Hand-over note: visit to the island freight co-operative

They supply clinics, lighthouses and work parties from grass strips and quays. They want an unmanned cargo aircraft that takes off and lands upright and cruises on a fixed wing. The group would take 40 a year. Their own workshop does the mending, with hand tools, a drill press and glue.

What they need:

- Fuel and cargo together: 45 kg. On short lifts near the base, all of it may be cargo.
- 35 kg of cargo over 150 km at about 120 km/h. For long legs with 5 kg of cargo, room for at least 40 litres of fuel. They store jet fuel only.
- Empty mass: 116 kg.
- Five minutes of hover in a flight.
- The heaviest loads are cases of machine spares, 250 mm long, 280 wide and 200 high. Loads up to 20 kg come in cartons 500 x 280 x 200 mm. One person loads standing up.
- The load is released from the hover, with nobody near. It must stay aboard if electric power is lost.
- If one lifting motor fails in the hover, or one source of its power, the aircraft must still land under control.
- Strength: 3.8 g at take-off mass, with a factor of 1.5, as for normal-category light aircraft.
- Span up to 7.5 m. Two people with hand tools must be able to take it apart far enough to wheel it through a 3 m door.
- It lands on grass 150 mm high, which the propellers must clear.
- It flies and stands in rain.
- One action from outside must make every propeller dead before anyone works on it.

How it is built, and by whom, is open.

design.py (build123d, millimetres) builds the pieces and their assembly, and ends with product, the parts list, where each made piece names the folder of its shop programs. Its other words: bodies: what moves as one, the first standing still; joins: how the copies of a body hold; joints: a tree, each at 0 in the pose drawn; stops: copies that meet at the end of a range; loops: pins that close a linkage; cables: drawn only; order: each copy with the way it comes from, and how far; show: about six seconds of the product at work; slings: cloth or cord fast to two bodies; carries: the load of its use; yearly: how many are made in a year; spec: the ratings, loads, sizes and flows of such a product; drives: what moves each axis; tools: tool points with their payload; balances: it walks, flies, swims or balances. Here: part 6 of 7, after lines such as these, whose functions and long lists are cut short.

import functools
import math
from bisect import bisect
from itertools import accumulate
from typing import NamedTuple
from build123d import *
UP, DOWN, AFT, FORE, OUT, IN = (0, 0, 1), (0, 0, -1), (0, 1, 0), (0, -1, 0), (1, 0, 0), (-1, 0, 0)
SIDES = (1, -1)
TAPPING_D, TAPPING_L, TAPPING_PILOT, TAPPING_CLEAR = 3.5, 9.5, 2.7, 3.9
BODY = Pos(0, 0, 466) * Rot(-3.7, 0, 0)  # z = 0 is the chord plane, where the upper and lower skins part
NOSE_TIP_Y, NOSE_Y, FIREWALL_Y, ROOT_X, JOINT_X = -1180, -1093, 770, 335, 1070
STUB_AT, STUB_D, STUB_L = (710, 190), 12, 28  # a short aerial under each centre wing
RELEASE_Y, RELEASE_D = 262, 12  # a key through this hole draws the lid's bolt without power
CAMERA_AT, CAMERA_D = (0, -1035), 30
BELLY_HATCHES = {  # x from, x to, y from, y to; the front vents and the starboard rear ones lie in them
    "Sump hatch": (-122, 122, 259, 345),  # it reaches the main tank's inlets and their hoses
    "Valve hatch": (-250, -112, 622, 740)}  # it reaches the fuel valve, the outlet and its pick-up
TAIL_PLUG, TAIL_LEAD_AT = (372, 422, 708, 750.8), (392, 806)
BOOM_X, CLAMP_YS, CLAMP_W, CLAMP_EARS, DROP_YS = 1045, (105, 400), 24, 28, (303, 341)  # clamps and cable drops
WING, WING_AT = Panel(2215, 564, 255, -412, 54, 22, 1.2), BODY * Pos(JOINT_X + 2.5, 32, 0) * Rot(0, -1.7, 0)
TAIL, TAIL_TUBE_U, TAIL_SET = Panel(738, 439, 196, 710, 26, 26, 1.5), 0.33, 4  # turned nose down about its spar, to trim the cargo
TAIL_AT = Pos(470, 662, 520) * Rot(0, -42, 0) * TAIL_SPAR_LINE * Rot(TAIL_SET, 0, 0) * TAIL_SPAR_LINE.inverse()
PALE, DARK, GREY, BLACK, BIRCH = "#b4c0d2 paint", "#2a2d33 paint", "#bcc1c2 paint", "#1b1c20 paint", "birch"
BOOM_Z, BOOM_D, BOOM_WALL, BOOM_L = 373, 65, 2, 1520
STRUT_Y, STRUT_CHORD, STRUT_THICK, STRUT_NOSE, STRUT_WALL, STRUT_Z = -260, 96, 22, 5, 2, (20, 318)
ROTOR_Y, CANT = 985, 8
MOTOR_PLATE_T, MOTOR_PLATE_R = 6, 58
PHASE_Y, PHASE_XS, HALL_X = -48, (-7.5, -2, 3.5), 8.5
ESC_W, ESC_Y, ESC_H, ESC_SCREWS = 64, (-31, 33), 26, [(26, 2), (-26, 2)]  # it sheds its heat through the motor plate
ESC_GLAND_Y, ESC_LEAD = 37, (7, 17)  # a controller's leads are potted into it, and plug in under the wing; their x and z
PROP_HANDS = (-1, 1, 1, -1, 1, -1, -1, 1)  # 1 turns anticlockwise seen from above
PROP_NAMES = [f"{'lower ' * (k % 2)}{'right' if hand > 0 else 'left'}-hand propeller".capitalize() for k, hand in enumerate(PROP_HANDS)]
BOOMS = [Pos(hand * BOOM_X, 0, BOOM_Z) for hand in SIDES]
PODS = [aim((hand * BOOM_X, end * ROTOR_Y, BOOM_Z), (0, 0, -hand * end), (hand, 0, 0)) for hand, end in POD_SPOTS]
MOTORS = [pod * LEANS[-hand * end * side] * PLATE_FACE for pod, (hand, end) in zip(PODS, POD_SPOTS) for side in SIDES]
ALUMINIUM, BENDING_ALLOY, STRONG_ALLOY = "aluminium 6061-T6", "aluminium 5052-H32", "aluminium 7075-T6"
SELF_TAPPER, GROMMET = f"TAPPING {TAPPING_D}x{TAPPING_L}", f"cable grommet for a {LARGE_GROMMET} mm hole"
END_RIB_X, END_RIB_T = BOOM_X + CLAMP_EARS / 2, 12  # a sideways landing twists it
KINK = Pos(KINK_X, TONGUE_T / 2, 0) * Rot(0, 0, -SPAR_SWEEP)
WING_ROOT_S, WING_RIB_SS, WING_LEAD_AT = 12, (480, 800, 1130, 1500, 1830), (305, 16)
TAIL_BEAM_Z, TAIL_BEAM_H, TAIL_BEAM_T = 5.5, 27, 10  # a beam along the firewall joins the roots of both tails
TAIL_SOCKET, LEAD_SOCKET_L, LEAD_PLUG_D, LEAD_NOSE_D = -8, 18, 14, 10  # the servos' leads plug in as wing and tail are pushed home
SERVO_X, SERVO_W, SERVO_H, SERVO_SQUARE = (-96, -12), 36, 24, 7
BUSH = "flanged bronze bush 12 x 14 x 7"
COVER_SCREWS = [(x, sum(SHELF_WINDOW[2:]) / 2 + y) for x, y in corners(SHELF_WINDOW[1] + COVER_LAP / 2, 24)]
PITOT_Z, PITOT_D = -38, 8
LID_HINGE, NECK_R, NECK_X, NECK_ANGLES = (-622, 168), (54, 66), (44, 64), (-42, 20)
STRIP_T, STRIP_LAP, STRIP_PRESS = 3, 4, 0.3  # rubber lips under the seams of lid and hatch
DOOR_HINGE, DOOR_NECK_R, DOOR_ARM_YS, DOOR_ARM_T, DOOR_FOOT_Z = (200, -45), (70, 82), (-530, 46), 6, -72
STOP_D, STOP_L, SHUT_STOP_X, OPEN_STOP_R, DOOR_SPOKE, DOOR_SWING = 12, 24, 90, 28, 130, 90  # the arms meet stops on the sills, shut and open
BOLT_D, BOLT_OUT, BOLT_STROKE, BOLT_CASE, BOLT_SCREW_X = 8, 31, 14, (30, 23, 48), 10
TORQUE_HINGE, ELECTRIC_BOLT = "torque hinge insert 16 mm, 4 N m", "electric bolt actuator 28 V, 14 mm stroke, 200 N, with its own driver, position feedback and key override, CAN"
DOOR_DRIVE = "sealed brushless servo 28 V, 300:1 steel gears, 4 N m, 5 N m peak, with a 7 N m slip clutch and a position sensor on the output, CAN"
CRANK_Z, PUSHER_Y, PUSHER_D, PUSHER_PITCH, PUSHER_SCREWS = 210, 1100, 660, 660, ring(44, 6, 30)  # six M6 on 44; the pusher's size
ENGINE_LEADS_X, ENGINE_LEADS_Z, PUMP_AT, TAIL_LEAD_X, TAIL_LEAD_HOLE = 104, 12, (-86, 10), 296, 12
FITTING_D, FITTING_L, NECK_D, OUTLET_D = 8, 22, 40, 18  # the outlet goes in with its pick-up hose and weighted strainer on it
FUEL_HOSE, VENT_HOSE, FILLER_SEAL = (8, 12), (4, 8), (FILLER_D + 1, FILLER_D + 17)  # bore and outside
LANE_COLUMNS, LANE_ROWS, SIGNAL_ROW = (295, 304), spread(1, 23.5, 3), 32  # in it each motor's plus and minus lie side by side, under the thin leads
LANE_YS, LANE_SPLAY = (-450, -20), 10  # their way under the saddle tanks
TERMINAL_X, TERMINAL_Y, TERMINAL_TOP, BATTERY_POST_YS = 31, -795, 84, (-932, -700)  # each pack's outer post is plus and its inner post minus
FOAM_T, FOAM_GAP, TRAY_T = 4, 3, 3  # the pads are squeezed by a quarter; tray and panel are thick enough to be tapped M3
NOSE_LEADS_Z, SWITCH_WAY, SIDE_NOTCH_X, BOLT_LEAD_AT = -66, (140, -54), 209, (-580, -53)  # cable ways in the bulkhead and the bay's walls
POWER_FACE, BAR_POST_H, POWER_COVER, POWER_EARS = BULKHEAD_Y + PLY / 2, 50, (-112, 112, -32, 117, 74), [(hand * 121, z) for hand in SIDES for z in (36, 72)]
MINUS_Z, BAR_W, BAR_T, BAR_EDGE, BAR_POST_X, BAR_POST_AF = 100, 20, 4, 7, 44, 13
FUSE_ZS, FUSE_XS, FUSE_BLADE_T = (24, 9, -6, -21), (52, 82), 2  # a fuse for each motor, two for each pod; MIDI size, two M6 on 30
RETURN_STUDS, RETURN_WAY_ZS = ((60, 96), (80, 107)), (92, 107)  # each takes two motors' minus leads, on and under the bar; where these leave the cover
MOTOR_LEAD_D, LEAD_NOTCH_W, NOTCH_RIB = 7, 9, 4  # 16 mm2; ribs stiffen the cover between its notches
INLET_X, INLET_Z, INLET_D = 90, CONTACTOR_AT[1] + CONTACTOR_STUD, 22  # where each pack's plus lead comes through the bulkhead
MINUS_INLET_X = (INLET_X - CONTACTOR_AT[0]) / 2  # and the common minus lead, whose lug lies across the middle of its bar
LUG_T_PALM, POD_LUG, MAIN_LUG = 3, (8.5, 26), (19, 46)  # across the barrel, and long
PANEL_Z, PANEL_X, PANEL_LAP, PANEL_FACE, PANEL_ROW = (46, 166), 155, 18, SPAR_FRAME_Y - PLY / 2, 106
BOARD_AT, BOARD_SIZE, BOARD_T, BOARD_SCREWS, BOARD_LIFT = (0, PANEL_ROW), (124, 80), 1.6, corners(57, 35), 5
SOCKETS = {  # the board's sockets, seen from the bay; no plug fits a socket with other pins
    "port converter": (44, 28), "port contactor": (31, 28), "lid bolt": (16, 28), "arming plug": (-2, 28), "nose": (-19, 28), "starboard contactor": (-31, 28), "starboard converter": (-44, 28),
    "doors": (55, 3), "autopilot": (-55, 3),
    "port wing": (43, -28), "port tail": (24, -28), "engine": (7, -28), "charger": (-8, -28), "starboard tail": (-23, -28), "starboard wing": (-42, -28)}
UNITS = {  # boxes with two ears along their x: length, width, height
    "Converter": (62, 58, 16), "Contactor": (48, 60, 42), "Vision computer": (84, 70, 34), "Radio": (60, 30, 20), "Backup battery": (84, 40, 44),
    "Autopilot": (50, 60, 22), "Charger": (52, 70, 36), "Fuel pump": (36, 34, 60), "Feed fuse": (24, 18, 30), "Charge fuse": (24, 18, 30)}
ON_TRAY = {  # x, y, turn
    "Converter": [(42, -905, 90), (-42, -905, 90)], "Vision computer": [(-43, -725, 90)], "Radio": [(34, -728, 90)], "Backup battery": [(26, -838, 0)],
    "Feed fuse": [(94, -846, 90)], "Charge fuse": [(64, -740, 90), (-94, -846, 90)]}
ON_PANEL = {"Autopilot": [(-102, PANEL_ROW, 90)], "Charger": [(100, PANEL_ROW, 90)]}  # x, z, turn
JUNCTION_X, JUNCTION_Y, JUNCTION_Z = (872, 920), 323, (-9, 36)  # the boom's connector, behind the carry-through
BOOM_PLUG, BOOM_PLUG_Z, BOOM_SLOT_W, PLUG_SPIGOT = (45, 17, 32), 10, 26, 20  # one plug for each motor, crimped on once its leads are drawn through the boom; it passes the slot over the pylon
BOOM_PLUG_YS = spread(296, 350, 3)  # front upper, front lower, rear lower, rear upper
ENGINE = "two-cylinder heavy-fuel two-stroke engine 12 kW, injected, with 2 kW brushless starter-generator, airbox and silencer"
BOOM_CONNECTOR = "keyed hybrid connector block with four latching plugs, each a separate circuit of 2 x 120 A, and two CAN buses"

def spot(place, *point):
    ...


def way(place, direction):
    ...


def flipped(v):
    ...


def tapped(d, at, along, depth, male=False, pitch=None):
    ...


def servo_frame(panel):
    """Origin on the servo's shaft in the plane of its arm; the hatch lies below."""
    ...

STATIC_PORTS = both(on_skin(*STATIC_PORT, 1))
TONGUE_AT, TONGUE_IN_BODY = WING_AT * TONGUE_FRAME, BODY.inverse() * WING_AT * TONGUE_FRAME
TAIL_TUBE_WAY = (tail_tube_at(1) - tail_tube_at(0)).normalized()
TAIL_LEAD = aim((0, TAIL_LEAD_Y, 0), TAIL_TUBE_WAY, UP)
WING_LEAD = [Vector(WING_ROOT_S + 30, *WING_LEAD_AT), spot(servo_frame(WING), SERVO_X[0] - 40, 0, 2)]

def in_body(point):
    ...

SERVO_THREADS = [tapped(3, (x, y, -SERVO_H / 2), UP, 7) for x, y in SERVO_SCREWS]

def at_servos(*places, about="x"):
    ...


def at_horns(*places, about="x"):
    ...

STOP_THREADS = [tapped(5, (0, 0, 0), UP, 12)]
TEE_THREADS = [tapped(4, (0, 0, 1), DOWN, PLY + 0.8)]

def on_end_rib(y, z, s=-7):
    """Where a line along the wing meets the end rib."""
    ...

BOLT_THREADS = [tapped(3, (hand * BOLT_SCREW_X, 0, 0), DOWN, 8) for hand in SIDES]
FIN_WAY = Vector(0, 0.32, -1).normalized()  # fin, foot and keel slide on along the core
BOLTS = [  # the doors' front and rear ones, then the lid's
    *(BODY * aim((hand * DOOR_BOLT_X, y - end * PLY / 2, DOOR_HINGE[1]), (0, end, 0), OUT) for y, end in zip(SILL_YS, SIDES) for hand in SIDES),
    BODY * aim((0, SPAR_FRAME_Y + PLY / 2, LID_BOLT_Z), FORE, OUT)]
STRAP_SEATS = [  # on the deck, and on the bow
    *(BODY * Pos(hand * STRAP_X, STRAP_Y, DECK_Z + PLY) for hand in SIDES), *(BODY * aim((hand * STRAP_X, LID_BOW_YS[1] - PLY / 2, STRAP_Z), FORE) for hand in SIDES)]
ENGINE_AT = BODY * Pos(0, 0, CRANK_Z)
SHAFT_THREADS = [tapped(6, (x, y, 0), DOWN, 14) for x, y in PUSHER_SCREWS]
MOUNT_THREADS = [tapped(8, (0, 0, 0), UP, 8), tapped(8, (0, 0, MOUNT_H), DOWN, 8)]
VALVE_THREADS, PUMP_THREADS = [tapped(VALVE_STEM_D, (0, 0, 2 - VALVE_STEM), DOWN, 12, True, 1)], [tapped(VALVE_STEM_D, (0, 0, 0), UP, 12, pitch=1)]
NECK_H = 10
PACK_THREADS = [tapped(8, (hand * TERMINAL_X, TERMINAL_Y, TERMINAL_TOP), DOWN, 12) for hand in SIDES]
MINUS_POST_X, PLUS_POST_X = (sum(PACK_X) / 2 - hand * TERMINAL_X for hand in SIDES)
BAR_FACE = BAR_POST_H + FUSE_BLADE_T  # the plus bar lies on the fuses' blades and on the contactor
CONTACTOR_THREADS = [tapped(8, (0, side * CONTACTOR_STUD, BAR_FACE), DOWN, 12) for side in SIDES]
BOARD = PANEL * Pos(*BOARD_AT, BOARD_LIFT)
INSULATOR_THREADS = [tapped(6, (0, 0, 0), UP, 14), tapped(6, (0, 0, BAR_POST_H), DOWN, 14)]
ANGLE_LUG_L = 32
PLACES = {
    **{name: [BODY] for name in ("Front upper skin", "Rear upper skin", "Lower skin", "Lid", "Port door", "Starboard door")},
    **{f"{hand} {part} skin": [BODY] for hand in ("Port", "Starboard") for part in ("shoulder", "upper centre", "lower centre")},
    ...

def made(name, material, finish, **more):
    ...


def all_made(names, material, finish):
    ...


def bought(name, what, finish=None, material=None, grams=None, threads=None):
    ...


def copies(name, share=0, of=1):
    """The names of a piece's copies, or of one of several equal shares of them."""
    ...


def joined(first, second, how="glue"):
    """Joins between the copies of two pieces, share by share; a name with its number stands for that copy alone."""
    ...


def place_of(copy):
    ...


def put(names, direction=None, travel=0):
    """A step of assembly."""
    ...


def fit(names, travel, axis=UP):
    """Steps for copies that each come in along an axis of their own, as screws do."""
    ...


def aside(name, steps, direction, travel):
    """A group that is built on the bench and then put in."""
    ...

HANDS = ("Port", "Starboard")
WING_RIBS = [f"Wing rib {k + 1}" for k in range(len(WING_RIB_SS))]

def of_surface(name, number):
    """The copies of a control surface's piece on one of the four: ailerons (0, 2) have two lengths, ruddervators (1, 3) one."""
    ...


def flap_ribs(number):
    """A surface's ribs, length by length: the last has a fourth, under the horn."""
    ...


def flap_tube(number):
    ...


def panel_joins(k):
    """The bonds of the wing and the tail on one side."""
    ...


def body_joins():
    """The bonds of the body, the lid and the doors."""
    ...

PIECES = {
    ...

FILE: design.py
    **bought("Bolt case", ELECTRIC_BOLT, BLACK, "aluminium", 70, BOLT_THREADS), **bought("Bolt pin", ELECTRIC_BOLT, "steel", "steel", 20),
    **bought("Lead grommet", f"cable grommet for a {TAIL_LEAD_HOLE} mm hole", "black rubber", "rubber", 1), **bought("Firewall grommet", GROMMET, "black rubber", "rubber", 1),
    **bought("Door servo case", DOOR_DRIVE, BLACK, "aluminium", 240, SERVO_THREADS), **bought("Door servo output", DOOR_DRIVE, "steel", "steel", 15),
    **{name: bought(name, "bond-in tee nut M4 x 6, flange 15", "zinc steel", "steel", 2, TEE_THREADS)[name] for name in ("Tee nut", "Bulkhead nut")}, **bought("Shelf screw", "ISO7380 M4x10"),
    **bought("Lid strap", "polyester webbing 20 x 1.5, with an eyelet at each end", "black fabric", "fabric", 20),
    **bought("Strap washer", "large washer 4.3 x 12 x 1", "steel", "steel", 1), **bought("Strap screw", "ISO7380 M4x10"),
    **{name: bought(name, f"EPDM lip strip {STRIP_T} mm, cut to length", "black rubber", "rubber", 20)[name] for name in ("Front lid strip", "Rear lid strip", "Port hatch strip", "Starboard hatch strip")},
    **bought("Door bush", BUSH, "bronze", "phosphor bronze", 3),
    **bought("Door stop", f"aluminium spacer {STOP_D} x {STOP_L}, M5", "aluminium", "aluminium", 7, STOP_THREADS), **bought("Stop screw", "ISO7380 M5x16"),
    **bought("Chock bolt", "ISO4762 M5x16"), **bought("Chock nut", "ISO7040 M5"), **bought("Fuel hatch screw", SELF_TAPPER), **bought("Belly hatch screw", SELF_TAPPER),
    **bought("Release plug", f"rubber blanking plug for a {RELEASE_D} mm hole", "#b4c0d2 rubber", "rubber", 1),
    **bought("Nose screw", f"TAPPING {TAPPING_D}x16"), **bought("Hatch screw", SELF_TAPPER), **bought("Root hatch screw", "ISO7380 M3x10"),
    **bought("Bolt screw", "ISO7380 M3x12"), **bought("Door pin", "ISO2338 3x12"), **bought("Door servo screw", "ISO7380 M3x12"),
    **bought("Fin bolt", "ISO4762 M6x30"), **bought("Fin nut", "ISO7040 M6"),
    **bought("Firewall bolt", "ISO4762 M6x25"), **bought("Firewall washer", "ISO7089 M6"), **bought("Firewall nut", "ISO7040 M6"),
    **bought("Engine", ENGINE, "#5a5d63 paint", "aluminium", 10000), **bought("Airbox", ENGINE, "#8e9cb4 paint", "aluminium", 400),
    **bought("Silencer", ENGINE, "stainless steel", "stainless steel 304", 1100), **bought("Crankshaft", ENGINE, "steel", "steel", 750, SHAFT_THREADS),
    **bought("Pusher", "carbon pusher propeller 660 x 660", BLACK, "carbon fibre", 300),
    **all_made(["Port engine bearer", "Starboard engine bearer", "Battery floor", "Nose tray", "Equipment panel"], BENDING_ALLOY, "aluminium"),
    **made("Battery post", ALUMINIUM, "aluminium"),
    **bought("Engine mount", "rubber-metal bobbin mount 30 x 25, M8 both ends", BLACK, "steel", 45, MOUNT_THREADS),
    **all_made(["Main tank", "Port saddle tank", "Starboard saddle tank"], "HDPE", "#e6e3d6 plastic"),
    **all_made(["Tank pad", "End pad", "Cradle pad 1", "Cradle pad 2", "Tank block", "Battery pad", "Filler seal"], "foam", "black rubber"),
    **made("Tank chock", "plywood", BIRCH),
    **bought("Tank fitting", f"spin-weld barb for hose of {FUEL_HOSE[0]} mm bore", "white plastic", "HDPE", 3),
    **bought("Vent fitting", f"spin-weld barb for hose of {VENT_HOSE[0]} mm bore", "white plastic", "HDPE", 2),
    **bought("Saddle vent", f"push-in tank vent for an {FITTING_D} mm hole, with FKM seal and a barb at each end", "aluminium", "aluminium", 4),
    **bought("Fuel outlet", f"push-in tank outlet for an {OUTLET_D} mm hole, with FKM seal and a barb at each end", "aluminium", "aluminium", 12),
    **bought("Fuel valve", "solenoid fuel shut-off valve 28 V 6 W, normally closed, with a swivelling side barb, on a steel M12 x 1 bulkhead stem", "stainless steel", "stainless steel 304", 120, VALVE_THREADS),
    **bought("Filler neck", "spin-weld filler neck M34", "white plastic", "HDPE", 14, [tapped(34, (0, 0, NECK_H), DOWN, NECK_H + 3, pitch=2)]),
    **bought("Filler cap", "flush vented fuel cap M34", "aluminium", "aluminium", 60, [tapped(34, (0, 0, NECK_H), DOWN, NECK_H, True, 2)]),
    **bought("Battery pack", "lithium battery pack 24S 88.8 V 22 Ah, 250 A continuous, 450 A peak, with its own 500 A fuse, protection board and thermistors", "#30405a plastic", "PC", 10000, PACK_THREADS),
    **bought("Inlet grommet", f"cable grommet for a {INLET_D} mm hole", "black rubber", "rubber", 1), **bought("Minus screw", "ISO7380 M8x16"), **bought("Terminal cover screw", "ISO7380 M3x8"),
    **bought("Pod fuse", "bolt-down fuse 125 A 125 V DC, MIDI size, ceramic body, M6", "white plastic", "copper", 12),
    **bought("Charge fuse", "fuse 30 A 125 V in a screw-down holder", "black plastic", "PA6", 20),
    **bought("Backup battery", "lithium backup battery 7S 25.9 V 2.6 Ah, 15 A, with charger, protection board, thermistor and blocking output", "#30405a plastic", "PC", 380),
    **bought("Feed fuse", "fuse 10 A 125 V in a screw-down holder", "black plastic", "PA6", 20),
    **bought("Converter", "DC-DC converter 100 V to 28 V, 300 W, blocking output", "aluminium", "aluminium", 140),
    **bought("Contactor", "sealed contactor 600 A, 28 V coil, with pre-charge and two M8 terminals", "black plastic", "PA6", 450, CONTACTOR_THREADS),
    **bought("Vision computer", "vision computer 28 V 30 W", BLACK, "aluminium", 320),
    **bought("Radio", "data radio 28 V 5 W", "#3a5f8f paint", "aluminium", 70),
    **bought("Satellite aerial", "satellite receiver with its aerial, 28 V 1 W, CAN, for heading as a pair", "white plastic", "ABS", 25),
    **bought("Autopilot", "autopilot 28 V 5 W with three inertial units, barometer, three CAN ports, four servo outputs, three switched 28 V outputs and a 2.4 GHz receiver", "#c8641e paint", "aluminium", 90),
    **bought("Charger", "two-way starter-generator controller and battery charger 100 V, 2 kW, CAN, with enable input and fan", "aluminium", "aluminium", 380),
    **bought("Fuel pump", "fuel pump 28 V 20 W with filter and regulator, 3 bar", "aluminium", "aluminium", 210, PUMP_THREADS),
    **all_made(["Bus bar", "Plus bar", "Battery link"], "copper", "copper"),
    **made("Hub board", "FR4", "green"),
    **bought("Insulator", f"stand-off insulator {BAR_POST_H} mm, M6", "#a02820 plastic", "bakelite", 16, INSULATOR_THREADS),
    **bought("Cable lug", "crimp lug 16 mm2, M6", "copper", "copper", 9),
    **bought("Battery lug", "crimp lug 95 mm2, M8", "copper", "copper", 48), **bought("Angle lug", "right-angle crimp lug 95 mm2, M8", "copper", "copper", 75),
    **bought("Boom connector", BOOM_CONNECTOR, "#d06a1c plastic", "PA6", 130), **bought("Boom plug", BOOM_CONNECTOR, "#d06a1c plastic", "PA6", 35),
    **bought("Whip aerial", "whip aerial 220 MHz, SMA", "black rubber", "TPE", 40), **bought("Stub aerial", "stub aerial 2.4 GHz, SMA", "#dfe2e6 plastic", "ABS", 8),
    **bought("Arming plug", "arming plug and socket, two poles, 28 V 10 A", BLACK, "PA6", 18),
    **bought("Master switch", "flush key switch, two poles, 125 V 15 A", BLACK, "PA6", 30), **bought("Charge socket", "flush touch-proof charging socket 125 V 30 A, with cap", BLACK, "PA6", 30),
    **bought("Camera", "landing camera with laser rangefinder 28 V 4 W", BLACK, "aluminium", 110),
    **bought("Pusher screw", "ISO4762 M6x30"), **bought("Mount washer", "ISO7089 M8"), **bought("Mount screw", "ISO4762 M8x12"), **bought("Engine screw", "ISO4762 M8x20"),
    **bought("Terminal screw", "ISO7380 M8x12"), **bought("Floor screw", "ISO7380 M5x10"), **bought("Tray screw", "ISO7380 M5x10"),
    **bought("Tray unit screw", "ISO7380 M3x8"), **bought("Panel unit screw", "ISO7380 M3x8"), **bought("Pump screw", f"TAPPING {TAPPING_D}x13"),
    **bought("Panel screw", "ISO7380 M4x10"), **bought("Insulator screw", "ISO7380 M6x16"), **bought("Bar screw", "ISO7380 M6x16"), **bought("Stud screw", "ISO7380 M8x12"),
    **bought("Avionics cover screw", "ISO7380 M3x8"), **bought("Contactor screw", "ISO7380 M4x10"), **bought("Power cover screw", "ISO7380 M4x10"),
    **bought("Insulator washer", "ISO7089 M6"), **bought("Fuse bolt", "ISO7380 M6x12"), **bought("Fuse nut", "ISO4032 M6"), **bought("Return bolt", "ISO4762 M6x20"), **bought("Return nut", "ISO7040 M6"),
    **bought("Lug bolt", "ISO4762 M8x20"), **bought("Lug nut", "ISO7040 M8"), **bought("Standoff", "STANDOFF M3x8"), **bought("Board screw", "ISO7380 M3x6"),
}

CLAMPS = [f"{name}-{k}" for k in (1, 2) for name in ("Front boom clamp", "Boom clamp")]
TANKS = ["Main tank-1", "Main tank-1", "Port saddle tank-1", "Starboard saddle tank-1"]  # as their fittings are numbered
JOINS = [
    *joined("Boom collar", "Boom"), *joined("Pylon", "Boom"), *joined("Strut foot", "Strut"), *joined("Crush sleeve", "Boom"),
    *joined("Pod tube", "Reducer"), *joined("Reducer", "Boom"), *joined("Tube pin", "Reducer", "press"), *joined("Boom pin", "Reducer", "press"),
    *joined("Pod tube", "Pod block"), *joined("Pod pin", "Pod block", "press"), *joined("Front boom clamp", "Boom", "clamp"), *joined("Boom clamp", "Boom", "clamp"),
    *([pin, clamp, "press"] for pin, clamp in zip(copies("Clamp pin"), CLAMPS)),
    *panel_joins(0), *panel_joins(1), *joined("Hinge bush", "Hinge bracket"),
    *joined("Horn insert", "Horn", "press"),  # knurled and set in hot
    *body_joins(), *joined("End rib", "Carry-through", "weld"),
    *joined("Torque hinge case", "Lid bracket"), *joined("Torque hinge shaft", "Lid yoke"),
    *joined("Drag pin", "Wing root rib"), *joined("Wing socket", "End rib"), *joined("Wing plug", "Wing root rib"), *joined("Tail plug", "Tail root rib"), *joined("Release plug", "Rear upper skin", "press"),
    *joined("Lead grommet", "Firewall"), *joined("Firewall grommet", "Firewall"), *joined("Boom grommet", "Boom"), *joined("Inlet grommet", "Bulkhead"),  # grommets also hold by a second lip
    *joined("Door pin", "Door shaft", "press"),
    # The fittings are spin-welded into the tanks; a clip holds each hose on its barb
    *([*pair, "weld"] for name in ("Tank fitting", "Vent fitting") for pair in zip(copies(name), TANKS)), *joined("Fuel outlet", "Main tank", "press"),
    *([vent, f"{hand} saddle tank-1", "press"] for vent, hand in zip(copies("Saddle vent"), HANDS)),
    *joined("Filler neck", "Main tank", "weld"), *(join for k in (1, 2) for join in joined("Main tank", f"Cradle pad {k}", "rests") + joined(f"Cradle pad {k}", f"Tank cradle {k}")),
    *([f"{hand} saddle tank-1", f"Saddle former {number}-{k + 1}", "rests"] for k, hand in enumerate(HANDS) for number in (1, 2)),
    *joined("Tank pad", "Side deck"), *([*pair, "glue"] for pair in zip(copies("Tank block"), ["Rear upper skin-1"] * 2 + copies("Tank chock", 1, 2))),
    *([pad, f"Saddle stop {k % 2 + 1}-{k // 2 + 1}", "glue"] for k, pad in enumerate(copies("End pad"))),
    *([*pair, "glue"] for pair in zip(copies("Tank chock"), ["Carry-through-1"] * 2 + copies("Tank chock", 0, 2))),
    *joined("Battery floor", "Battery former 1"), *joined("Battery floor", "Battery former 2"), *joined("Battery pad", "Nose tray"), *joined("Terminal guard", "Nose tray"),
    *joined("Standoff", "Equipment panel", "press"),  # self-clinching
    *joined("Boom connector", "Carry-through"), *joined("Boom plug", "Boom connector", "snap"),
    *(join for name in ("Whip aerial", "Arming plug", "Master switch", "Charge socket", "Camera") for join in joined(name, "Lower skin")),  # each has its own panel nut, on sealant
]

# What moves
BODY_UP, BODY_AFT = way(BODY, UP), way(BODY, AFT)
ROTOR_NAMES = [f"{hand} {end} {half} rotor" for hand in ("port", "starboard") for end in ("front", "rear") for half in ("upper", "lower")]
PROPELLERS = [f"{name}-{PROP_NAMES[:k + 1].count(name)}" for k, name in enumerate(PROP_NAMES)]
SURFACE_NAMES = [f"{hand} {name}" for hand in ("port", "starboard") for name in ("aileron", "ruddervator")]
HINGES, SERVO_FRAMES = at_horns(Location()), at_servos(Location())
DOOR_NAMES, BOLT_NAMES = ["port door", "starboard door"], [*(f"{hand} {end} bolt" for end in ("front", "rear") for hand in ("port", "starboard")), "lid bolt"]
THROWS, LID_SWING = (20, 30), 75  # of ailerons and ruddervators, each way
DOOR_PIECES = ("Door arm 1", "Door arm 2", "Door stiffener", "Door shaft", "Door pin", "Door servo output", "Cargo chock", "Chock bolt", "Chock nut")

BODIES = {
    "airframe": ["Lower skin-1"],
    **{name: [f"Lift rotor-{k + 1}", PROPELLERS[k], *copies("Propeller screw", k, 8)] for k, name in enumerate(ROTOR_NAMES)},
    "pusher": ["Crankshaft-1", "Pusher-1", *copies("Pusher screw")],
    **{name: [flap_tube(k), *(copy for piece in ("Flap skin", "Flap rib", "Horn", "Horn insert") for copy in of_surface(piece, k)), f"Rod pin-{2 * k + 2}"] for k, name in enumerate(SURFACE_NAMES)},
    **{f"{name} servo": [*(f"{piece}-{k + 1}" for piece in ("Servo output", "Servo arm", "Arm washer", "Arm screw")), f"Rod pin-{2 * k + 1}"] for k, name in enumerate(SURFACE_NAMES)},
    **{f"{name} rod": [f"Pushrod-{k + 1}", *copies("Rod end", k, 4), *copies("Rod nut", k, 4)] for k, name in enumerate(SURFACE_NAMES)},
    **{name: [f"{HANDS[k]} door-1", *(copy for piece in DOOR_PIECES for copy in copies(piece, k, 2))] for k, name in enumerate(DOOR_NAMES)},
    **{name: [f"Bolt pin-{k + 1}"] for k, name in enumerate(BOLT_NAMES)},
    "lid": [
        *(copy for piece in ("Lid", "Lid rail", "Lid bow 1", "Lid bow 2", "Lid bow 3", "Lid yoke", "Torque hinge shaft") for copy in copies(piece)),
        *(copy for piece in ("Tee nut", "Strap washer", "Strap screw") for copy in copies(piece)[-2:])]}


def joint(name, at, axis, on="airframe", kind="hinge", **more):
    return {"name": name, "type": kind, "on": on, "moves": name, "at": list(at), "axis": list(axis), **more}


JOINTS = [
    *(joint(name, motor.position, way(motor, UP) * (hand * side)) for name, motor, hand, side in zip(ROTOR_NAMES, MOTORS, PROP_HANDS, SIDES * 4)),
    joint("pusher", spot(ENGINE_AT, 0, PUSHER_Y, 0), -BODY_AFT),
    *(joint(name, hinge.position, way(hinge, OUT), range=[-throw, throw]) for name, hinge, throw in zip(SURFACE_NAMES, HINGES, THROWS * 2)),
    *(joint(f"{name} servo", servo.position, way(servo, OUT)) for name, servo in zip(SURFACE_NAMES, SERVO_FRAMES)),
    *(joint(f"{name} rod", pin.position, way(pin, UP), f"{name} servo") for name, pin in zip(SURFACE_NAMES, PLACES["Rod pin"][::2])),
    *(joint(name, bolt.position, way(bolt, DOWN), kind="slide", range=[0, BOLT_STROKE]) for name, bolt in zip(BOLT_NAMES, BOLTS)),
    *(joint(name, spot(BODY, hand * DOOR_HINGE[0], 0, DOOR_HINGE[1]), BODY_AFT * -hand, range=[0, DOOR_SWING], after=dict.fromkeys(BOLT_NAMES[k:4:2], BOLT_STROKE))
      for k, (name, hand) in enumerate(zip(DOOR_NAMES, SIDES))),
    joint("lid", spot(BODY, 0, *LID_HINGE), OUT, range=[0, LID_SWING], after={"lid bolt": BOLT_STROKE}, holds_by=["Torque hinge case-1", "Torque hinge shaft-1"])]
STOPS = [{"joint": name, "at": at, "between": [f"Door arm 1-{k + 1}", f"Door stop-{2 * k + n + 1}"]} for k, name in enumerate(DOOR_NAMES) for n, at in enumerate((0, DOOR_SWING))]
LOOPS = [{"between": [f"{name} rod", name], "at": list(pin.position), "axis": list(way(pin, UP))} for name, pin in zip(SURFACE_NAMES, PLACES["Rod pin"][1::2])]
DRIVES = [
    *({"joint": name, "by": [f"Lift stator-{k + 1}", f"Lift rotor-{k + 1}"], "rated": 13, "peak": 20, "speed": 25200} for k, name in enumerate(ROTOR_NAMES)),
    {"joint": "pusher", "by": ["Engine-1", "Crankshaft-1"], "rated": 20, "peak": 25, "speed": 36000},
    *({"joint": name, "by": [f"Servo case-{k + 1}", f"Servo output-{k + 1}"], "rated": 5, "peak": 8, "speed": 150} for k, name in enumerate(SURFACE_NAMES)),
    *({"joint": name, "by": [f"Door servo case-{k + 1}", f"Door servo output-{k + 1}"], "rated": 4, "peak": 5, "speed": 150} for k, name in enumerate(DOOR_NAMES)),
    *({"joint": name, "by": [f"Bolt case-{k + 1}", f"Bolt pin-{k + 1}"], "rated": 200, "peak": 250, "speed": 14} for k, name in enumerate(BOLT_NAMES))]


def scene(turns, seconds, **moves):
    moves = {name.replace("_", " "): value for name, value in moves.items()}
    return {"move": {**{name: 360 * turns for name in ROTOR_NAMES}, "pusher": 540 * turns, **moves}, "seconds": seconds, "steady": True}


SHOW = [
    scene(2, 1, port_aileron=20, starboard_aileron=20, port_ruddervator=30, starboard_ruddervator=-30),
    scene(4, 1, port_aileron=-20, starboard_aileron=-20, port_ruddervator=-30, starboard_ruddervator=30),
    scene(6, 1, **dict.fromkeys(SURFACE_NAMES, 0), **dict.fromkeys(BOLT_NAMES[:4], BOLT_STROKE)),
    scene(8, 1.2, port_door=DOOR_SWING, starboard_door=DOOR_SWING),
    scene(10, 1.2, port_door=0, starboard_door=0),
    scene(12, 1, **dict.fromkeys(BOLT_NAMES[:4], 0))]


# Order of assembly. Machine screws without a lock nut go in with thread locker
def one(name, k):
    return f"{name}-{k + 1}"


def outboard(name, travel, direction=OUT):
    """Steps for the port and the starboard copy, each from its own side."""
    return [put(copies(name, k, 2), flipped(Vector(direction)) if k else direction, travel) for k in range(2)]


def spar_steps():
    return [
        put("Carry-through"), *outboard("Longeron", 930), *aside("spar frame", spar_frame_steps(), -BODY_AFT, 900), *outboard("Root rib", 760),
        *outboard("End rib", 20), *outboard("Spar sleeve", 260), *fit("Wing socket", 30),
        put(["Nose rib 1", "Nose rib 2"], -BODY_AFT, 40), put(["Mid rib 1", "Mid rib 2", "Boom connector"], BODY_AFT, 40),
        *(put(layer, BODY_AFT, 20) for layer in (copies("Tank chock", 0, 2), copies("Tank chock", 1, 2), copies("Tank block", 1, 2)))]


def bolt_steps(k, travel):
    return [put([one("Bolt case", k), one("Bolt pin", k)], way(BOLTS[k], DOWN), 45), *fit(copies("Bolt screw", k, len(BOLTS)), travel)]


def sill_steps(k):
    stops = [*fit(copies("Door stop", k, 2), 30), *fit(copies("Stop screw", k, 2), 25)]
    return [put(f"{('Front', 'Rear')[k]} sill"), *fit(copies("Door bush")[k::2], 15), *stops, *bolt_steps(2 * k, 20), *bolt_steps(2 * k + 1, 20)]


def door_gear_steps():
    steps = sill_steps(0)
    for k, name in enumerate(DOOR_NAMES):
        gear = [put(one("Door shaft", k)), put(one("Door arm 1", k), -BODY_AFT, 50), put(one("Door stiffener", k), BODY_AFT, 20), put(one("Door arm 2", k), BODY_AFT, 50)]
        gear += [put(one("Cargo chock", k), (SIDES[k], 0, 0), 20), *fit(copies("Chock bolt", k, 2), 30), *fit(copies("Chock nut", k, 2), 20)]
        steps += aside(f"{name} gear", gear, BODY_AFT, 30)
    shelf = [put("Bay shelf"), *fit(copies("Tee nut")[:len(COVER_SCREWS)], 15)]
    return [
        *steps, *aside("rear sill", sill_steps(1), BODY_AFT, 50), *(put([one("Door servo case", k), one("Door servo output", k)], BODY_AFT, 30) for k in range(2)),
        *fit("Door pin", 30), *aside("shelf", shelf, BODY_UP, 30), *fit("Door servo screw", 20), put("Shelf cover", BODY_UP, 20), *fit("Shelf screw", 20)]


def spar_frame_steps():
    panel = [
        put("Equipment panel"), put("Standoff", BODY_AFT, 15), put("Hub board", -BODY_AFT, 20), *fit("Board screw", 15), put(list(ON_PANEL), -BODY_AFT, 30), *fit("Panel unit screw", 50),
        put("Avionics cover", -BODY_AFT, 60), *fit("Avionics cover screw", 80)]
    nuts = copies("Tee nut")[len(COVER_SCREWS):-len(STRAP_SEATS)]
    return [put("Spar frame"), *fit(nuts, 15), *bolt_steps(4, 40), *aside("equipment panel", panel, -BODY_AFT, 30), *fit("Panel screw", 80)]

def distribution_steps():
    fuses, (on_bar, under_bar) = copies("Pod fuse"), (copies("Cable lug", k, 4) for k in (2, 3))
    bolted = fuses[::len(FUSE_ZS)]
    plus = [put("Plus bar"), put(bolted, -BODY_AFT, 20), *fit("Fuse bolt", 20), *fit("Fuse nut", 20)]
    minus = [put("Bus bar"), put(on_bar, BODY_AFT, 45), *fit(["Return bolt", "Lug bolt"], 30), put([*under_bar, "Angle lug-3"], -BODY_AFT, 25), *fit(["Return nut", "Lug nut"], 25)]
    return [
        *fit(["Bulkhead nut", "Inlet grommet"], 15), put(["Contactor", "Insulator"], BODY_AFT, 30), *fit("Insulator washer", 15), *fit(["Contactor screw", "Insulator screw"], 60),
        put([fuse for fuse in fuses if fuse not in bolted], BODY_AFT, 20), *aside("plus bar", plus, BODY_AFT, 45), put([*copies("Angle lug")[:2], *copies("Cable lug", 0, 2)], BODY_AFT, 45),
        *aside("minus bar", minus, BODY_AFT, 45), *fit(["Bar screw", "Stud screw"], 200), put("Power cover", BODY_AFT, 200), *fit("Power cover screw", 200)]


def firewall_steps():
    return [
        put("Firewall"), put("Fire shield", BODY_AFT, 20), *fit(["Firewall grommet", "Lead grommet"], 20), put("Tail beam", -BODY_AFT, 20), *fit("Beam bolt", 40),
        put(["Port engine bearer", "Starboard engine bearer"], BODY_AFT, 30), put("Fin angle", BODY_AFT, 300),
        *fit(["Firewall bolt", "Angle bolt"], 280), *fit("Firewall washer", 20), *fit(["Firewall nut", "Beam nut"], 20),
        put("Fuel pump", BODY_AFT, 280), *fit("Pump screw", 280), *fit("Fuel valve", 30)]


def tank_steps(name, *more):
    fittings = [copy for piece in ("Tank fitting", "Vent fitting") for copy, its in zip(copies(piece), TANKS) if its == f"{name}-1"]
    return [put(name), *fit([*fittings, *more], 30)]


def body_steps():
    hinge = [put("Lid bracket"), put("Lid yoke", BODY_AFT, 60), *(put([one("Torque hinge case", k), one("Torque hinge shaft", k)], (hand, 0, 0), 45) for k, hand in enumerate(SIDES))]
    floor = [put("Battery floor"), put("Battery post", BODY_UP, 40), *fit("Floor screw", 20)]
    front = [put("Front upper skin"), put(["Front hatch seat", "Rear hatch seat", "Front lid strip"], -BODY_UP, 260), put([f"{hand} hatch strip" for hand in HANDS], -BODY_UP, 260), *fit("Static port", 20)]
    rear = [put("Rear upper skin"), put([*copies("Tank block", 0, 2), "Filler well", "Fuel hatch seat"], -BODY_UP, 340), put("Filler seal", -BODY_UP, 340)]
    nuts = [{"put": [nut], "path": [list(way(place_of(nut), UP) * 12), list(BODY_AFT * -90), list(BODY_UP * 420)]} for nut in copies("Longeron nut")]
    steps = [
        put("Lower skin"), put(["Saddle former 1", "Saddle former 2", *(f"{name} seat" for name in BELLY_HATCHES)], BODY_UP, 320), *aside("door gear", door_gear_steps(), BODY_UP, 320), *aside("spar", spar_steps(), BODY_UP, 420),
        put(["Nose frame", "Bulkhead", "Battery former 1", "Battery former 2", "Tank cradle 1", "Tank cradle 2", "Stern rib", "Centre rear spar", "Camera"], BODY_UP, 250),
        put(["Tail bearer rib", "Cradle pad 1", "Cradle pad 2"], BODY_UP, 120), *aside("nose", [put("Nose cap"), put("Pitot", BODY_AFT, 120)], -BODY_AFT, 30), *fit("Nose screw", 25),
        *aside("battery floor", floor, BODY_UP, 300), *distribution_steps(), *aside("lid hinge", hinge, BODY_UP, 120), put("Bay wall", BODY_UP, 420), *fit("Strap anchor", 15),
        *fit("Longeron washer", 15), *fit("Longeron bolt", 30), *nuts, *aside("firewall", firewall_steps(), BODY_UP, 420),
        put("Fin core", DOWN, 220), *fit("Fin bolt", 40), *fit("Fin nut", 30),
        *aside("main tank", tank_steps("Main tank", "Fuel outlet", "Filler neck"), BODY_UP, 400)]
    for k, hand in enumerate(HANDS):
        deck = [put(one("Side deck", k)), put(copies("Tank pad", k, 2), -BODY_UP, 20), *fit(copies("Tee nut")[k - len(STRAP_SEATS)], 15)]
        steps += aside(f"{hand.lower()} saddle tank", tank_steps(f"{hand} saddle tank", one("Saddle vent", k)), BODY_UP, 260)
        for n, (pad, end) in enumerate(zip(copies("End pad", k, 2), SIDES), 1):
            steps += aside(f"{hand.lower()} saddle stop {n}", [put(one(f"Saddle stop {n}", k)), put(pad, BODY_AFT * end, 20)], BODY_AFT * -end, 30)
        steps += aside(f"{hand.lower()} deck", deck, BODY_UP, 160)
    return [
        *steps, put("Rear lid strip", BODY_UP, 160), *aside("rear upper skin", rear, BODY_UP, 340), *aside("front upper skin", front, BODY_UP, 340),
        *(put([f"{hand} {piece}" for hand in HANDS], BODY_UP, 180) for piece in ("centre core", "shoulder skin", "upper centre skin", "tail root")),
        put("Tail root nut", -BODY_UP, 40), *fit("Tail root bolt", 50), *fit("Tail socket", 40), put([f"{hand} lower centre skin" for hand in HANDS], -BODY_UP, 120),
        *fit("Stub aerial", 40),
        put(["Fuel hatch", "Release plug", "Satellite aerial-2"], BODY_UP, 60), *fit("Fuel hatch screw", 20), put(list(BELLY_HATCHES), -BODY_UP, 40), *fit("Belly hatch screw", 20),
        *fit("Filler cap", 40), *fit(["Whip aerial", "Arming plug", "Master switch", "Charge socket"], 40)]


def lid_steps():
    lid = [put("Lid"), put(["Lid bow 1", "Lid bow 2", "Lid bow 3"], -BODY_UP, 160), put("Lid rail", -BODY_UP, 30), *fit(copies("Tee nut")[-2:], 15)]
    group, step = aside("lid", lid, BODY_UP, 160)
    straps = [{**put("Lid strap"), "in_place": "tied"}]  # folded in by hand, and screwed
    for name in ("Strap washer", "Strap screw"):  # through the belly, before the doors are on
        for copy, seat, hand in zip(copies(name), STRAP_SEATS, SIDES * 2):
            straps.append({"put": [copy], "path": [list(way(seat, UP) * 14), list(way(BODY, (-hand * 70, -90, 0))), list(BODY_UP * -400)]})
    straps += [{**put("Cargo strap"), "in_place": "tied"}, *fit("Anchor washer", 15), *fit("Anchor screw", 20)]
    return [put("Lid gasket", BODY_UP, 160), group, {**step, "aside": {"Bolt pin-5": list(BODY_AFT * BOLT_STROKE)}}, *straps, put(["Port door", "Starboard door"], -BODY_UP, 60)]


def pod_steps(number):
    along, rear = way(PODS[number], AFT), number % 2
    steps = [put(one("Pod block", number)), put(one("Pod tube", number), along, 40), *fit(one("Pod pin", number), 70), put(one("Reducer", number), along, 50), *fit(one("Tube pin", number), 70)]
    for k in (2 * number, 2 * number + 1):
        up = way(MOTORS[k], UP)
        motor = [
            put(one("Motor plate", k)), put([one("Lift stator", k), one("Lift rotor", k)], up, 20), *fit(copies("Motor screw", k, 8), 25),
            put(one("Motor controller", k), -up, 20), *fit(copies("Controller screw", k, 8), 35)]
        steps += [*aside(ROTOR_NAMES[k] + " motor", motor, up, 80), *fit(copies("Plate screw", k, 8), 80)]
    covers = [one(f"{'Rear' if rear else 'Front'} pod {end}", number // 2) for end in (("nose", "tail") if rear else ("tail", "nose"))]
    return [*steps, put(covers[0], along, 420), *fit(copies("Cover bolt", number, 4), 40), put(covers[1], -along, 220), *fit(copies("Cover screw", number, 4), 25)]


def boom_steps(k):
    steps = [
        put(one("Boom", k)), *(put(collar, FORE, 820) for collar in copies("Boom collar", k, 2)[::-1]), *(put(clamp, AFT, 700) for clamp in CLAMPS[2 * k:2 * k + 2]),
        *fit(copies("Clamp pin", k, 2), 20, DOWN), *fit(copies("Pinch screw", k, 2), 40), *fit(copies("Crush sleeve", k, 2), 80),
        *fit(copies("Boom grommet", k, 2), 20), put(one("Pylon", k), UP, 120), put(one("Strut socket", k), DOWN, 40), put(one("Blade aerial", k), UP, 40), *fit(copies("Strut bolt", k, 2), 160),
        put(one("Strut", k), DOWN, 80), *fit(copies("Strut screw", k, 2), 45), put(one("Strut foot", k), DOWN, 40)]
    for number in (2 * k, 2 * k + 1):
        steps += [*aside(f"pod {number + 1}", pod_steps(number), -way(PODS[number], AFT), 120), *fit(one("Boom pin", number), 100)]
    return steps


def surface_steps(number, *closing):
    """A control surface is built on its tube and bonded to the rear spar by its brackets; then the panel is closed, and the servo follows through the hatch."""
    hinge, servo, name = HINGES[number], SERVO_FRAMES[number], SURFACE_NAMES[number]
    along, below = way(PLACES["Rod pin"][2 * number], UP), way(servo, DOWN)
    skins, brackets, bushes = (of_surface(piece, number) for piece in ("Flap skin", "Hinge bracket", "Hinge bush"))
    steps = [put(flap_tube(number))]
    for k, (bracket, bush, ribs) in enumerate(zip(brackets, bushes, [*flap_ribs(number), []])):
        steps += aside(f"{name} hinge {k + 1}", [put(bracket), *fit(bush, 20)], along, 1420) + [put(rib, along, 1420) for rib in ribs]
    steps += [*fit(skins, 30), *aside(f"{name} horn", [put(one("Horn", number)), *fit(one("Horn insert", number), 20)], way(hinge, DOWN), 30)]
    drive = [
        put([one("Servo case", number), one("Servo output", number)]), *(put(one(piece, number), along, 15) for piece in ("Servo arm", "Arm washer", "Arm screw")),
        put(one("Servo hatch", number), below, 40), *fit(of_surface("Servo screw", number), 30)]
    rod = [put(one("Pushrod", number)), *fit(copies("Rod nut", number, 4), 20, DOWN), *fit(copies("Rod end", number, 4), 20, DOWN)]
    return [
        put(one("Servo frame", number), way(hinge, UP), 80), *aside(name, steps, way(hinge, UP), 100), *closing,
        *aside(f"{name} servo", drive, below, 60), *fit(of_surface("Servo hatch screw", number), 30), *aside(f"{name} rod", rod, along, 20), *fit(copies("Rod pin", number, 4), 20)]


def on_side(k, place, direction):
    return flipped(way(place, direction)) if k else way(place, direction)


def wing_steps(k):
    spar, up = TONGUE_AT * KINK, on_side(k, WING_AT, UP)
    root = {"put": [one("Wing root rib", k)], "path": [list(on_side(k, TONGUE_AT, move)) for move in ((-9, 1, 0), (-270, 0, 0))]}  # along the tongue, and into its bend
    return [
        put(one("Wing spar", k)), put(one("Wing tongue", k), on_side(k, spar, FORE), 40), *fit(copies("Tongue bolt", k, 2), 30),
        *(put(one(rib, k), on_side(k, spar, OUT), 1600) for rib in WING_RIBS), root, *fit(copies("Drag pin", k, 2), 260),
        *fit(copies("Drag washer", k, 2), 20), *fit(copies("Drag screw", k, 2), 20), *fit(one("Wing plug", k), 40, DOWN),
        put(one("Wing rear spar", k), on_side(k, WING_AT, AFT), 120), put(f"{HANDS[k]} lower wing skin", -up, 100), put(f"{HANDS[k]} wing tip", up, 80),
        *surface_steps(2 * k, put(f"{HANDS[k]} upper wing skin", up, 100), {**put(f"{HANDS[k]} wing foam"), "in_place": "poured"})]


def tail_steps(k):
    along, up = on_side(k, TAIL_AT, TAIL_TUBE_WAY), on_side(k, TAIL_AT, UP)
    return [
        put(one("Tail spar", k)), put(one("Tail root rib", k), -along, 200), put(one("Tail plug", k), -along, 40), *(put(one(f"Tail rib {n}", k), along, 360) for n in (1, 2)),
        put(one("Tail rear spar", k), on_side(k, TAIL_AT, AFT), 120), put(f"{HANDS[k]} inner tail skin", up, 60), put(one("Tail tip", k), -up, 60),
        *surface_steps(2 * k + 1, put(f"{HANDS[k]} outer tail skin", -up, 60))]


def side_steps(k):
    hand = HANDS[k].lower()
    pins = [{"put": [pin], "path": [list(BODY_AFT * -55), list(BODY_UP * -100)]} for pin in copies("Wing pin", k, 2)]
    plugs = [{"put": [plug], "path": [[SIDES[k] * (PLUG_SPIGOT + 1), 0, 0], list(BODY_UP * -90)]} for plug in copies("Boom plug", k, 2)]  # through the root hatch
    return [
        *aside(f"{hand} boom", boom_steps(k), DOWN, 150), *fit(copies("Clamp bolt", k, 2), 60), *plugs,
        *aside(f"{hand} tail", tail_steps(k), on_side(k, TAIL_AT, TAIL_TUBE_WAY), 120), *fit(one("Tail bolt", k), 60), *fit(one("Tail nut", k), 25),
        *aside(f"{hand} wing", wing_steps(k), on_side(k, TONGUE_AT, OUT), 270), *pins, *fit(copies("Drag lock screw", k, 2), 45),
        put(f"{HANDS[k]} root hatch", -BODY_UP, 60), *fit(copies("Root hatch screw", k, 2), 20)]


def power_steps():
    tray = [put("Nose tray"), put("Battery pad", -BODY_UP, 20), put([*ON_TRAY, "Satellite aerial-1", "Terminal guard"], BODY_UP, 30), *fit("Tray unit screw", 60)]
    return [
        put("Battery pack", BODY_UP, 320), *aside("nose tray", tray, BODY_UP, 180), *fit("Tray screw", 180), put("Battery link", BODY_UP, 140), put("Battery lug", BODY_UP, 140),
        *fit(["Terminal screw", "Minus screw"], 140), put("Terminal cover", BODY_UP, 140), *fit("Terminal cover screw", 140), put("Battery hatch", BODY_UP, 100), *fit("Hatch screw", 20),
        put("Engine mount", BODY_UP, 150), *fit(copies("Mount washer", 0, 2), 260), *fit("Mount screw", 260),
        put(["Engine", "Airbox", "Silencer", "Crankshaft"], BODY_AFT, 320), *fit(copies("Mount washer", 1, 2), 140), *fit("Engine screw", 140)]


ORDER = [
    *body_steps(), put("Fin", FIN_WAY, 400), put("Fin foot", FIN_WAY, 60), put("Keel", (0, 0.54, -1), 450), *power_steps(), *lid_steps(), *side_steps(0), *side_steps(1),
    put("Pusher", BODY_AFT, 30), *fit("Pusher screw", 40), *fit(PROPELLERS, 30), *fit("Propeller screw", 40)]

# Wiring and hoses. Where a cable leaves the tank bays, its way is sealed round it.
#
# Fuel and cargo together weigh 45 kg at most, so the rotors lift 178 kg: 4.4 kW a motor in the hover, and 1.43 times the weight at their top speed.
# 89 V (100 V charged), 450 A in the hover, 780 A peak: two 24S packs side by side, each with its own fuse, plus lead of 95 mm2 and contactor; one alone, at its peak current, lasts for a landing from the hover.
#   Their common minus lead goes to its bar, and the contactors feed eight pod fuses, one for each motor (125 A, for 100 A peak). From each fuse and the minus bar
#   a pair of 16 mm2 runs to that motor's own circuit in the boom's connector, and on from its plug to its controller. No two motors share a fuse, a lead or a contact,
#   so a short in a motor's leads, plug or controller costs one rotor, which the other seven make up for.
#   Each controller drives its motor by three phase leads of 10 mm2, reads its Hall sensor, and parks it by shorting the windings.
#   The charger drives the engine's starter-generator to start it, and then rectifies its 2 kW (22 A). It and the ground charging socket
#   reach each pack through a 30 A charge fuse, on the packs' side of the contactors.
# 28 V, 10 A: two converters behind the 10 A feed fuse, each by its own lead to the hub board, which fuses each outlet.
#   The backup battery takes over if the packs fail. One pole of the master switch breaks the converters' feed, the other the backup battery's.
#   Wing outlets, 5 A: boom connector, and from it the aileron servo (2 A peak).
#   Tail outlets, 3 A: ruddervator servos.   Doors, 5 A: both door servos and the four door bolts, in a chain.   Lid bolt, 2 A.
#   Nose, 5 A: vision computer, and from it the radio, the front satellite aerial, the camera and the pitot.
#   Autopilot, 2 A, and from it the rear satellite aerial and the two stub aerials.
# 28 V armed, 7 A and 2 A: two rails pass through the two poles of the arming plug under the belly.
#   Contactors, 1 A each: a coil (0.3 A) on each rail, switched by its own transistor and LIFT line.   Charger, 1 A: its control, without which it neither starts nor charges.
#   Engine, 4 A: engine controller with its crank sensor, enabled by the IGNITION line, and from it the fuel pump and the fuel valve, which shuts without power.
# Signals: each of the four surface servos has its own PWM line. Two lift buses, CAN A and B at 1 Mbit/s, each command all eight controllers. Each is one line of 18 m,
#   from the port boom past the hub to the starboard boom; it loops in and out of every controller's lead, and has 120 ohms in the last controller at either end.
#   A third bus, at 250 kbit/s, runs from the vision computer to the engine controller, which terminate it, with stubs to charger, door servos and bolts.
#   Each bolt has its own driver on this bus, and reports its position. A short on it leaves rotors, surfaces and ignition working.
# Stop: pulling the plug opens both contactors, which cuts all eight rotors, and stops ignition, fuel, starter and generator, whatever the autopilot does.
RED, BLUE, LOOM, FUEL = "#b02a20 rubber", "#24406e rubber", "black rubber", "#c9a227 rubber"
BEND_RATIO = 3.2
LUG_END, LUG_AXIS, OVER_PLUGS = TERMINAL_Y + MAIN_LUG[1], TERMINAL_TOP + MAIN_LUG[0] / 2, JUNCTION_Z[1] - 5


def lead(d, finish, *corner_points, on=BODY, hand=1):
    """A cable through its corners, bent at BEND_RATIO diameters. Plain tuples are given in the frame `on`; hand -1 mirrors it to starboard."""
    points = [p if isinstance(p, Vector) else spot(on, *p) for p in corner_points]
    points = [p if hand > 0 else flipped(p) for p in points]
    ways = [(b - a).normalized() for a, b in zip(points, points[1:])]
    through = [(points[0], ways[0])]
    for point, u, v in zip(points[1:], ways, ways[1:]):
        half = math.radians(u.get_angle(v)) / 2
        radius = BEND_RATIO * d / min(1, 3 * half)
        middle = [(point + (v - u).normalized() * radius * (1 / math.cos(half) - 1), (u + v).normalized())] if half > 0.4 else []
        through += [(point - u * radius * math.tan(half), u), *middle, (point + v * radius * math.tan(half), v)]
    return {"d": d, "finish": finish, "through": [["airframe", list(point), list(direction)] for point, direction in [*through, (points[-1], ways[-1])]]}


def from_hub(socket, y):
    """Out of a socket of the board as far as y, given for the port side."""
    x, start, z = spot(BOARD, *SOCKETS[socket], BOARD_T)
    return [(abs(x), start, z), (abs(x), y, z)]


def in_lane(x, z):
    """Under the saddle tank, from front to rear."""
    return [(x, LANE_YS[0], z), (x + LANE_SPLAY, LANE_YS[1], z)]


def to_boom(y, z):
    """Behind the carry-through, to the boom's connector."""
    return [(ROOT_X - 15, y, z), (JUNCTION_X[0], y, z)]


def power_leads(hand):
    """The pack's plus lead, and a pair for each of the side's four motors, which run close together so that their fields cancel."""
    (barrel, long), wall, ((low_x, low_z), (high_x, high_z)), low_way = POD_LUG, POWER_COVER[1], RETURN_STUDS, RETURN_WAY_ZS[0]
    on_fuse, on_bar, under_bar = (POWER_FACE + off for off in (BAR_FACE + barrel / 2, BAR_POST_H + BAR_T + barrel / 2, BAR_POST_H - barrel / 2))
    x, y, z, inlet = PLUS_POST_X, LUG_END, LUG_AXIS, POWER_FACE + BAR_FACE - ANGLE_LUG_L
    starts = [[(FUSE_XS[1] + long, on_fuse, row), (126, on_fuse, row)] for row in FUSE_ZS[::-1]]
    for side in (on_bar, under_bar):
        starts += [[(low_x + long, side, low_z), (95, side, low_z), (wall - 1, side, low_way), (135, side, low_way)], [(high_x + long, side, high_z), (135, side, high_z)]]
    routes = [  # the four plus leads, then the four minus leads
        [(200, -581, -20), (231, -549, -33), (211, -498, -55), *in_lane(217, -50), (230, 44, -35), (245, 150, 49), (220, 290, 58), (271, 306, -1)],
        [(169, -579, -8), (219, -530, -30), (222, -499, -48), *in_lane(224.5, -50), (239, 44, -48), (249, 164, 41), (229, 287, 61), (266, 302, 16)],
        [(176, -587, 0), (241, -549, -28), (228, -520, -43), *in_lane(232, -50), (247, 45, -52), (255, 200, 55), (249, 285, 59), (277, 302, 29)],
        [(177, -582, 9), (206, -563, -7), (235, -510, -38), *in_lane(232, -42.5), (251, 46, -43), (263, 189, 50), (256, 275, 54), (269, 293, 49)],
        [(174, -587, 94), (195, -545, 28), (208, -512, -31), *in_lane(217, -42.5), (211, 22, -33), (245, 154, 60), (208, 286, 58), (263, 315, 1)],
        [(186, -596, 94), (200, -566, 23), (214, -508, -42), *in_lane(224.5, -42.5), (238, 39, -40), (253, 183, 64), (240, 284, 59), (277, 310, 17)],
        [(169, -596, 92), (217, -550, 31), (217, -507, -35), *in_lane(224.5, -35), (222, 19, -35), (248, 153, 70), (234, 286, 64), (262, 311, 36)],
        [(169, -606, 91), (207, -575, 28), (224, -512, -34), *in_lane(232, -35), (243, 30, -35), (263, 186, 59), (244, 274, 76), (244, 299, 62)]]
    ends = [(colour, to_boom(column, row)) for colour, column in zip((RED, LOOM), LANE_COLUMNS) for row in LANE_ROWS]
    motors = [lead(MOTOR_LEAD_D, colour, *start, *route, *end, hand=hand) for start, route, (colour, end) in zip(starts, routes, ends)]
    return [lead(17, RED, (x, y, z), (x, y + 21, z), (INLET_X, -682, INLET_Z), (INLET_X, inlet, INLET_Z), hand=hand), *motors]


def side_looms(hand):
    side, tail = HANDS[hand < 0].lower(), TAIL_AT * servo_frame(TAIL)
    radio = [(44, -698, 74), (44, -684, 74), (62, -675, 99)] if hand > 0 else [(-36, -698, 76), (-36, -680, 76), (20, -672, 74), (62, -675, 104)]
    socket, receiver = on_end_rib(*WING_LEAD_AT), PANEL_FACE - TRAY_T - UNITS["Autopilot"][2]
    stub = [(186, 199, 121), (133, 188, 126), (30, 188, 141), (-61, 189, 136), (-82, receiver, 126)] if hand > 0 else [(215, 209, 82), (172, 204, 93), (132, 210, 96)]
    coil = [(257, 73, -55), *in_lane(239, -45)[::-1], (242, -541, -35), (231, -581, -24)] if hand > 0 else [(219, 40, -31), *in_lane(215, -60)[::-1], (224, -527, -61), (215, -575, -50)]
    way_down = [(124, 178, 120), (233, 177, 112), (243, 124, -11)] if hand > 0 else [(123, 196, 128), (198, 161, 116), (211, 95, 5)]
    return [
        lead(4, RED, *from_hub(f"{side} contactor", 178), *way_down, *coil, (151, -607, -2), (132, -630, FUSE_ZS[1]), (97, -630, FUSE_ZS[1]), (97, -630, 40), (72, -630, 40), hand=hand),
        lead(3, BLUE, *from_belly("Stub aerial", 10, 6), (340, STUB_AT[1], 6), (278, 204, 21), *stub, hand=hand),
        lead(6, LOOM, *from_hub(f"{side} converter", 185), (110, 177, 104), (224, 185, 118), (232, 129, -17), (236, 60, -56), *in_lane(222, -58)[::-1], (222, -560, -50), (221, -625, -19), (206, -700, -10), (146, -878, 32), (128, -894, 66), (71, -895, 70), hand=hand),
        lead(3, LOOM, *radio, (138, -678, 95), (202, -692, 16), (219, -621, 11), (241, -559, -24), *in_lane(239, -36), (256, 58, -31), (260, 152, 67), (246, 219, 79), (240, 279, 67), *to_boom(LANE_COLUMNS[1], SIGNAL_ROW), hand=hand),
        lead(6, LOOM, *from_hub(f"{side} wing", 185), (133, 185, 93), (205, 189, 90), (223, 285, 90), *to_boom(LANE_COLUMNS[0], SIGNAL_ROW), hand=hand),
        lead(5, LOOM, *from_hub(f"{side} tail", 178), (125, 179, 87), (211, 180, 110), (215, 280, 115), (241, 338, 37), (265, 400, 14), (295, 560, 8), (TAIL_LEAD_X, 700, TAIL_BEAM_Z), (TAIL_LEAD_X, TAIL_LEAD_AT[1], TAIL_BEAM_Z),
             (*TAIL_LEAD_AT, TAIL_BEAM_Z), (*TAIL_LEAD_AT, 46), *(spot(TAIL_AT * TAIL_LEAD, 0, 0, TAIL_SOCKET - LEAD_SOCKET_L - back) for back in (25, 0)), hand=hand),
        lead(5, LOOM, *(spot(TAIL_AT * TAIL_LEAD, 0, 0, TAIL_SOCKET + on) for on in (30, 55)), spot(tail, -30, -50, 0), spot(tail, -30, -SERVO_W / 2, 0), hand=hand),
        lead(5, LOOM, (JUNCTION_X[1], JUNCTION_Y, OVER_PLUGS), (1004, JUNCTION_Y, OVER_PLUGS), (1031, 334, 27), (END_RIB_X + END_RIB_T - LEAD_SOCKET_L, *socket), hand=hand),
        lead(5, LOOM, spot(WING_AT, 30, *WING_LEAD_AT), *(spot(WING_AT, *point) for point in WING_LEAD), spot(WING_AT * servo_frame(WING), SERVO_X[0], 0, 2), hand=hand)]


def boom_leads(hand):
    """From each plug down through the pylon, and along the inside of the boom to its controller."""
    def drop(plug_y, y, x, z, low, back=JUNCTION_X[1] + BOOM_PLUG[0]):
        start, clear = (spot(BOOMS[0].inverse() * BODY, along, plug_y, z) for along in (back, JUNCTION_X[1] + BOOM_PLUG[0] + 12))
        return [tuple(start), tuple(clear), (x, y, start.Z), (x, y, low)]

    cables = []
    for pod, (end, y) in enumerate(zip((-1, 1), DROP_YS)):
        for level, controller in zip(SIDES, PLACES["Motor controller"][2 * pod:2 * pod + 2]):  # the upper, then the lower
            plug_y = BOOM_PLUG_YS[2 * pod + (end * level > 0)]

            def gland(x):
                x *= math.copysign(1, way(controller, OUT).X)
                return [spot(controller, x, ESC_GLAND_Y + back, ESC_LEAD[1]) for back in (9, 0)]

            for colour, side, z in ((RED, 1, 11), (LOOM, -1, 0)):
                run = [(side * 10, y + end * 110, level * 11), (side * 10, end * (ROTOR_Y - 100), level * 11)]
                cables.append(lead(7, colour, *drop(plug_y, y + end * level * 4, side * 4, z, level * 11), *run, *gland(side * ESC_LEAD[0]), on=BOOMS[0], hand=hand))
            run = [(0, y + end * 40, level * 18), (16, y + end * 100, level * 19), (17.5, y + end * 160, level * 7), (17.5, end * (ROTOR_Y - 70), level * 7)]
            cables.append(lead(4, BLUE, *drop(plug_y, y + end * level * 9.3, 0, 20, level * 18), *run, *gland(14), on=BOOMS[0], hand=hand))
    y = DROP_YS[0]
    aerial = [(9.5, y - 40, 24), (8, STRUT_Y + 20, 24), (0, STRUT_Y, 20), (0, STRUT_Y, BOOM_D / 2)]
    return [*cables, lead(3, LOOM, *drop(y, y, 9.5, OVER_PLUGS, 24, JUNCTION_X[1]), *aerial[1:], on=BOOMS[0], hand=hand)]


def pod_leads():
    below = -MOTOR_PLATE_T - 18
    return [lead(d, colour, (x, ESC_Y[0], below), (x, PHASE_Y, below), (x, PHASE_Y, 0), on=motor) for motor in MOTORS for d, colour, x in (*((5, LOOM, x) for x in PHASE_XS), (2, BLUE, HALL_X))]


def barb(place, out=0):
    return spot(place, 0, 0, FITTING_L + out)


def from_belly(name, deep, z, aside=(0, 0)):
    """Up from the back of a plug or switch in the belly, as far as z."""
    x, y, back = in_body(spot(PLACES[name][0], 0, 0, -deep)) + Vector(aside)
    return [(x, y, back), (x, y, z)]


def nose_leads():
    pitot, palm = NOSE_TIP_Y + 52, TERMINAL_TOP + LUG_T_PALM / 2
    return [
        lead(17, LOOM, *((MINUS_POST_X, y, LUG_AXIS + LUG_T_PALM) for y in (LUG_END, LUG_END + 21)), *((MINUS_INLET_X, y, MINUS_Z) for y in (-682, POWER_FACE + BAR_POST_H - BAR_T - ANGLE_LUG_L))),
        *(lead(3, RED, (100, -805, palm), (100, -834, palm), hand=hand) for hand in SIDES), lead(3, LOOM, (-39, -805, palm), (-39, -832, palm), (-36, -862, 71), (-36, -874, 70)),
        lead(4, RED, (-103, -846, 74), (-128, -846, 74), (-128, -771, 77), (52, -771, 77), (64, -752, 74)),
        lead(3, RED, (103, -846, 76), (130, -846, 76), (134, -760, -56), (136, -625, -58), (80, -612, -72), *from_belly("Master switch", 24, -72, (0, -4.5))[::-1]),
        lead(3, RED, (71, -884, 74), (132, -884, 74), (139, -760, -60), (141, -620, -61), (80, -592, -72), *from_belly("Master switch", 24, -72, (0, 4.5))[::-1]),
        lead(4, LOOM, (60, -858, 96), (60, -872, 96), (134, -866, 84), (144, -760, -56), (145, -615, -56), (80, -586, -66), *from_belly("Master switch", 24, -66, (-4.5, 0))[::-1]),
        lead(5, LOOM, (20, -858, 70), (20, -874, 70)), lead(5, LOOM, (13, -895, 69), (-13, -895, 69)),
        lead(7, LOOM, *from_belly("Charge socket", 24, -56), (138, -606, -49), (138, -720, -49), (136, -746, 72), (73, -746, 72)),
        lead(4, RED, (70, -752, palm), (70, -786, palm), (85, -794, palm)), lead(4, LOOM, (57, -752, palm), (56, -788, palm), (42, -795, palm)),
        lead(4, BLUE, (-8, -745, 72), (19, -745, 72)), lead(3, BLUE, (-54, -820, 68), (-54, -767, 68)),
        lead(3, LOOM, (26, -698, 74), (26, -683, 74), (0, -683, 74), (0, -683, NOSE_LEADS_Z), *from_belly("Whip aerial", 14, NOSE_LEADS_Z)[::-1]),
        lead(5, BLUE, (-78, -760, 70), (-130, -760, 70), (-130, -790, -30), (-128, -975, -45), (-14, -985, -78), spot(PLACES["Camera"][0], -14, 22, 22)),
        lead(4, BLUE, spot(PLACES["Camera"][0], 0, -10, 34), (0, CAMERA_AT[1] - 10, PITOT_Z - 5), (0, pitot, PITOT_Z - 5)),
        *(lead(4, "white plastic", spot(BODY * STATIC_PORTS[0], 0, 0, -9), spot(BODY * STATIC_PORTS[0], 0, 0, -40), (6, -1075, PITOT_Z + 3), (6, pitot, PITOT_Z + 3), hand=hand) for hand in SIDES)]
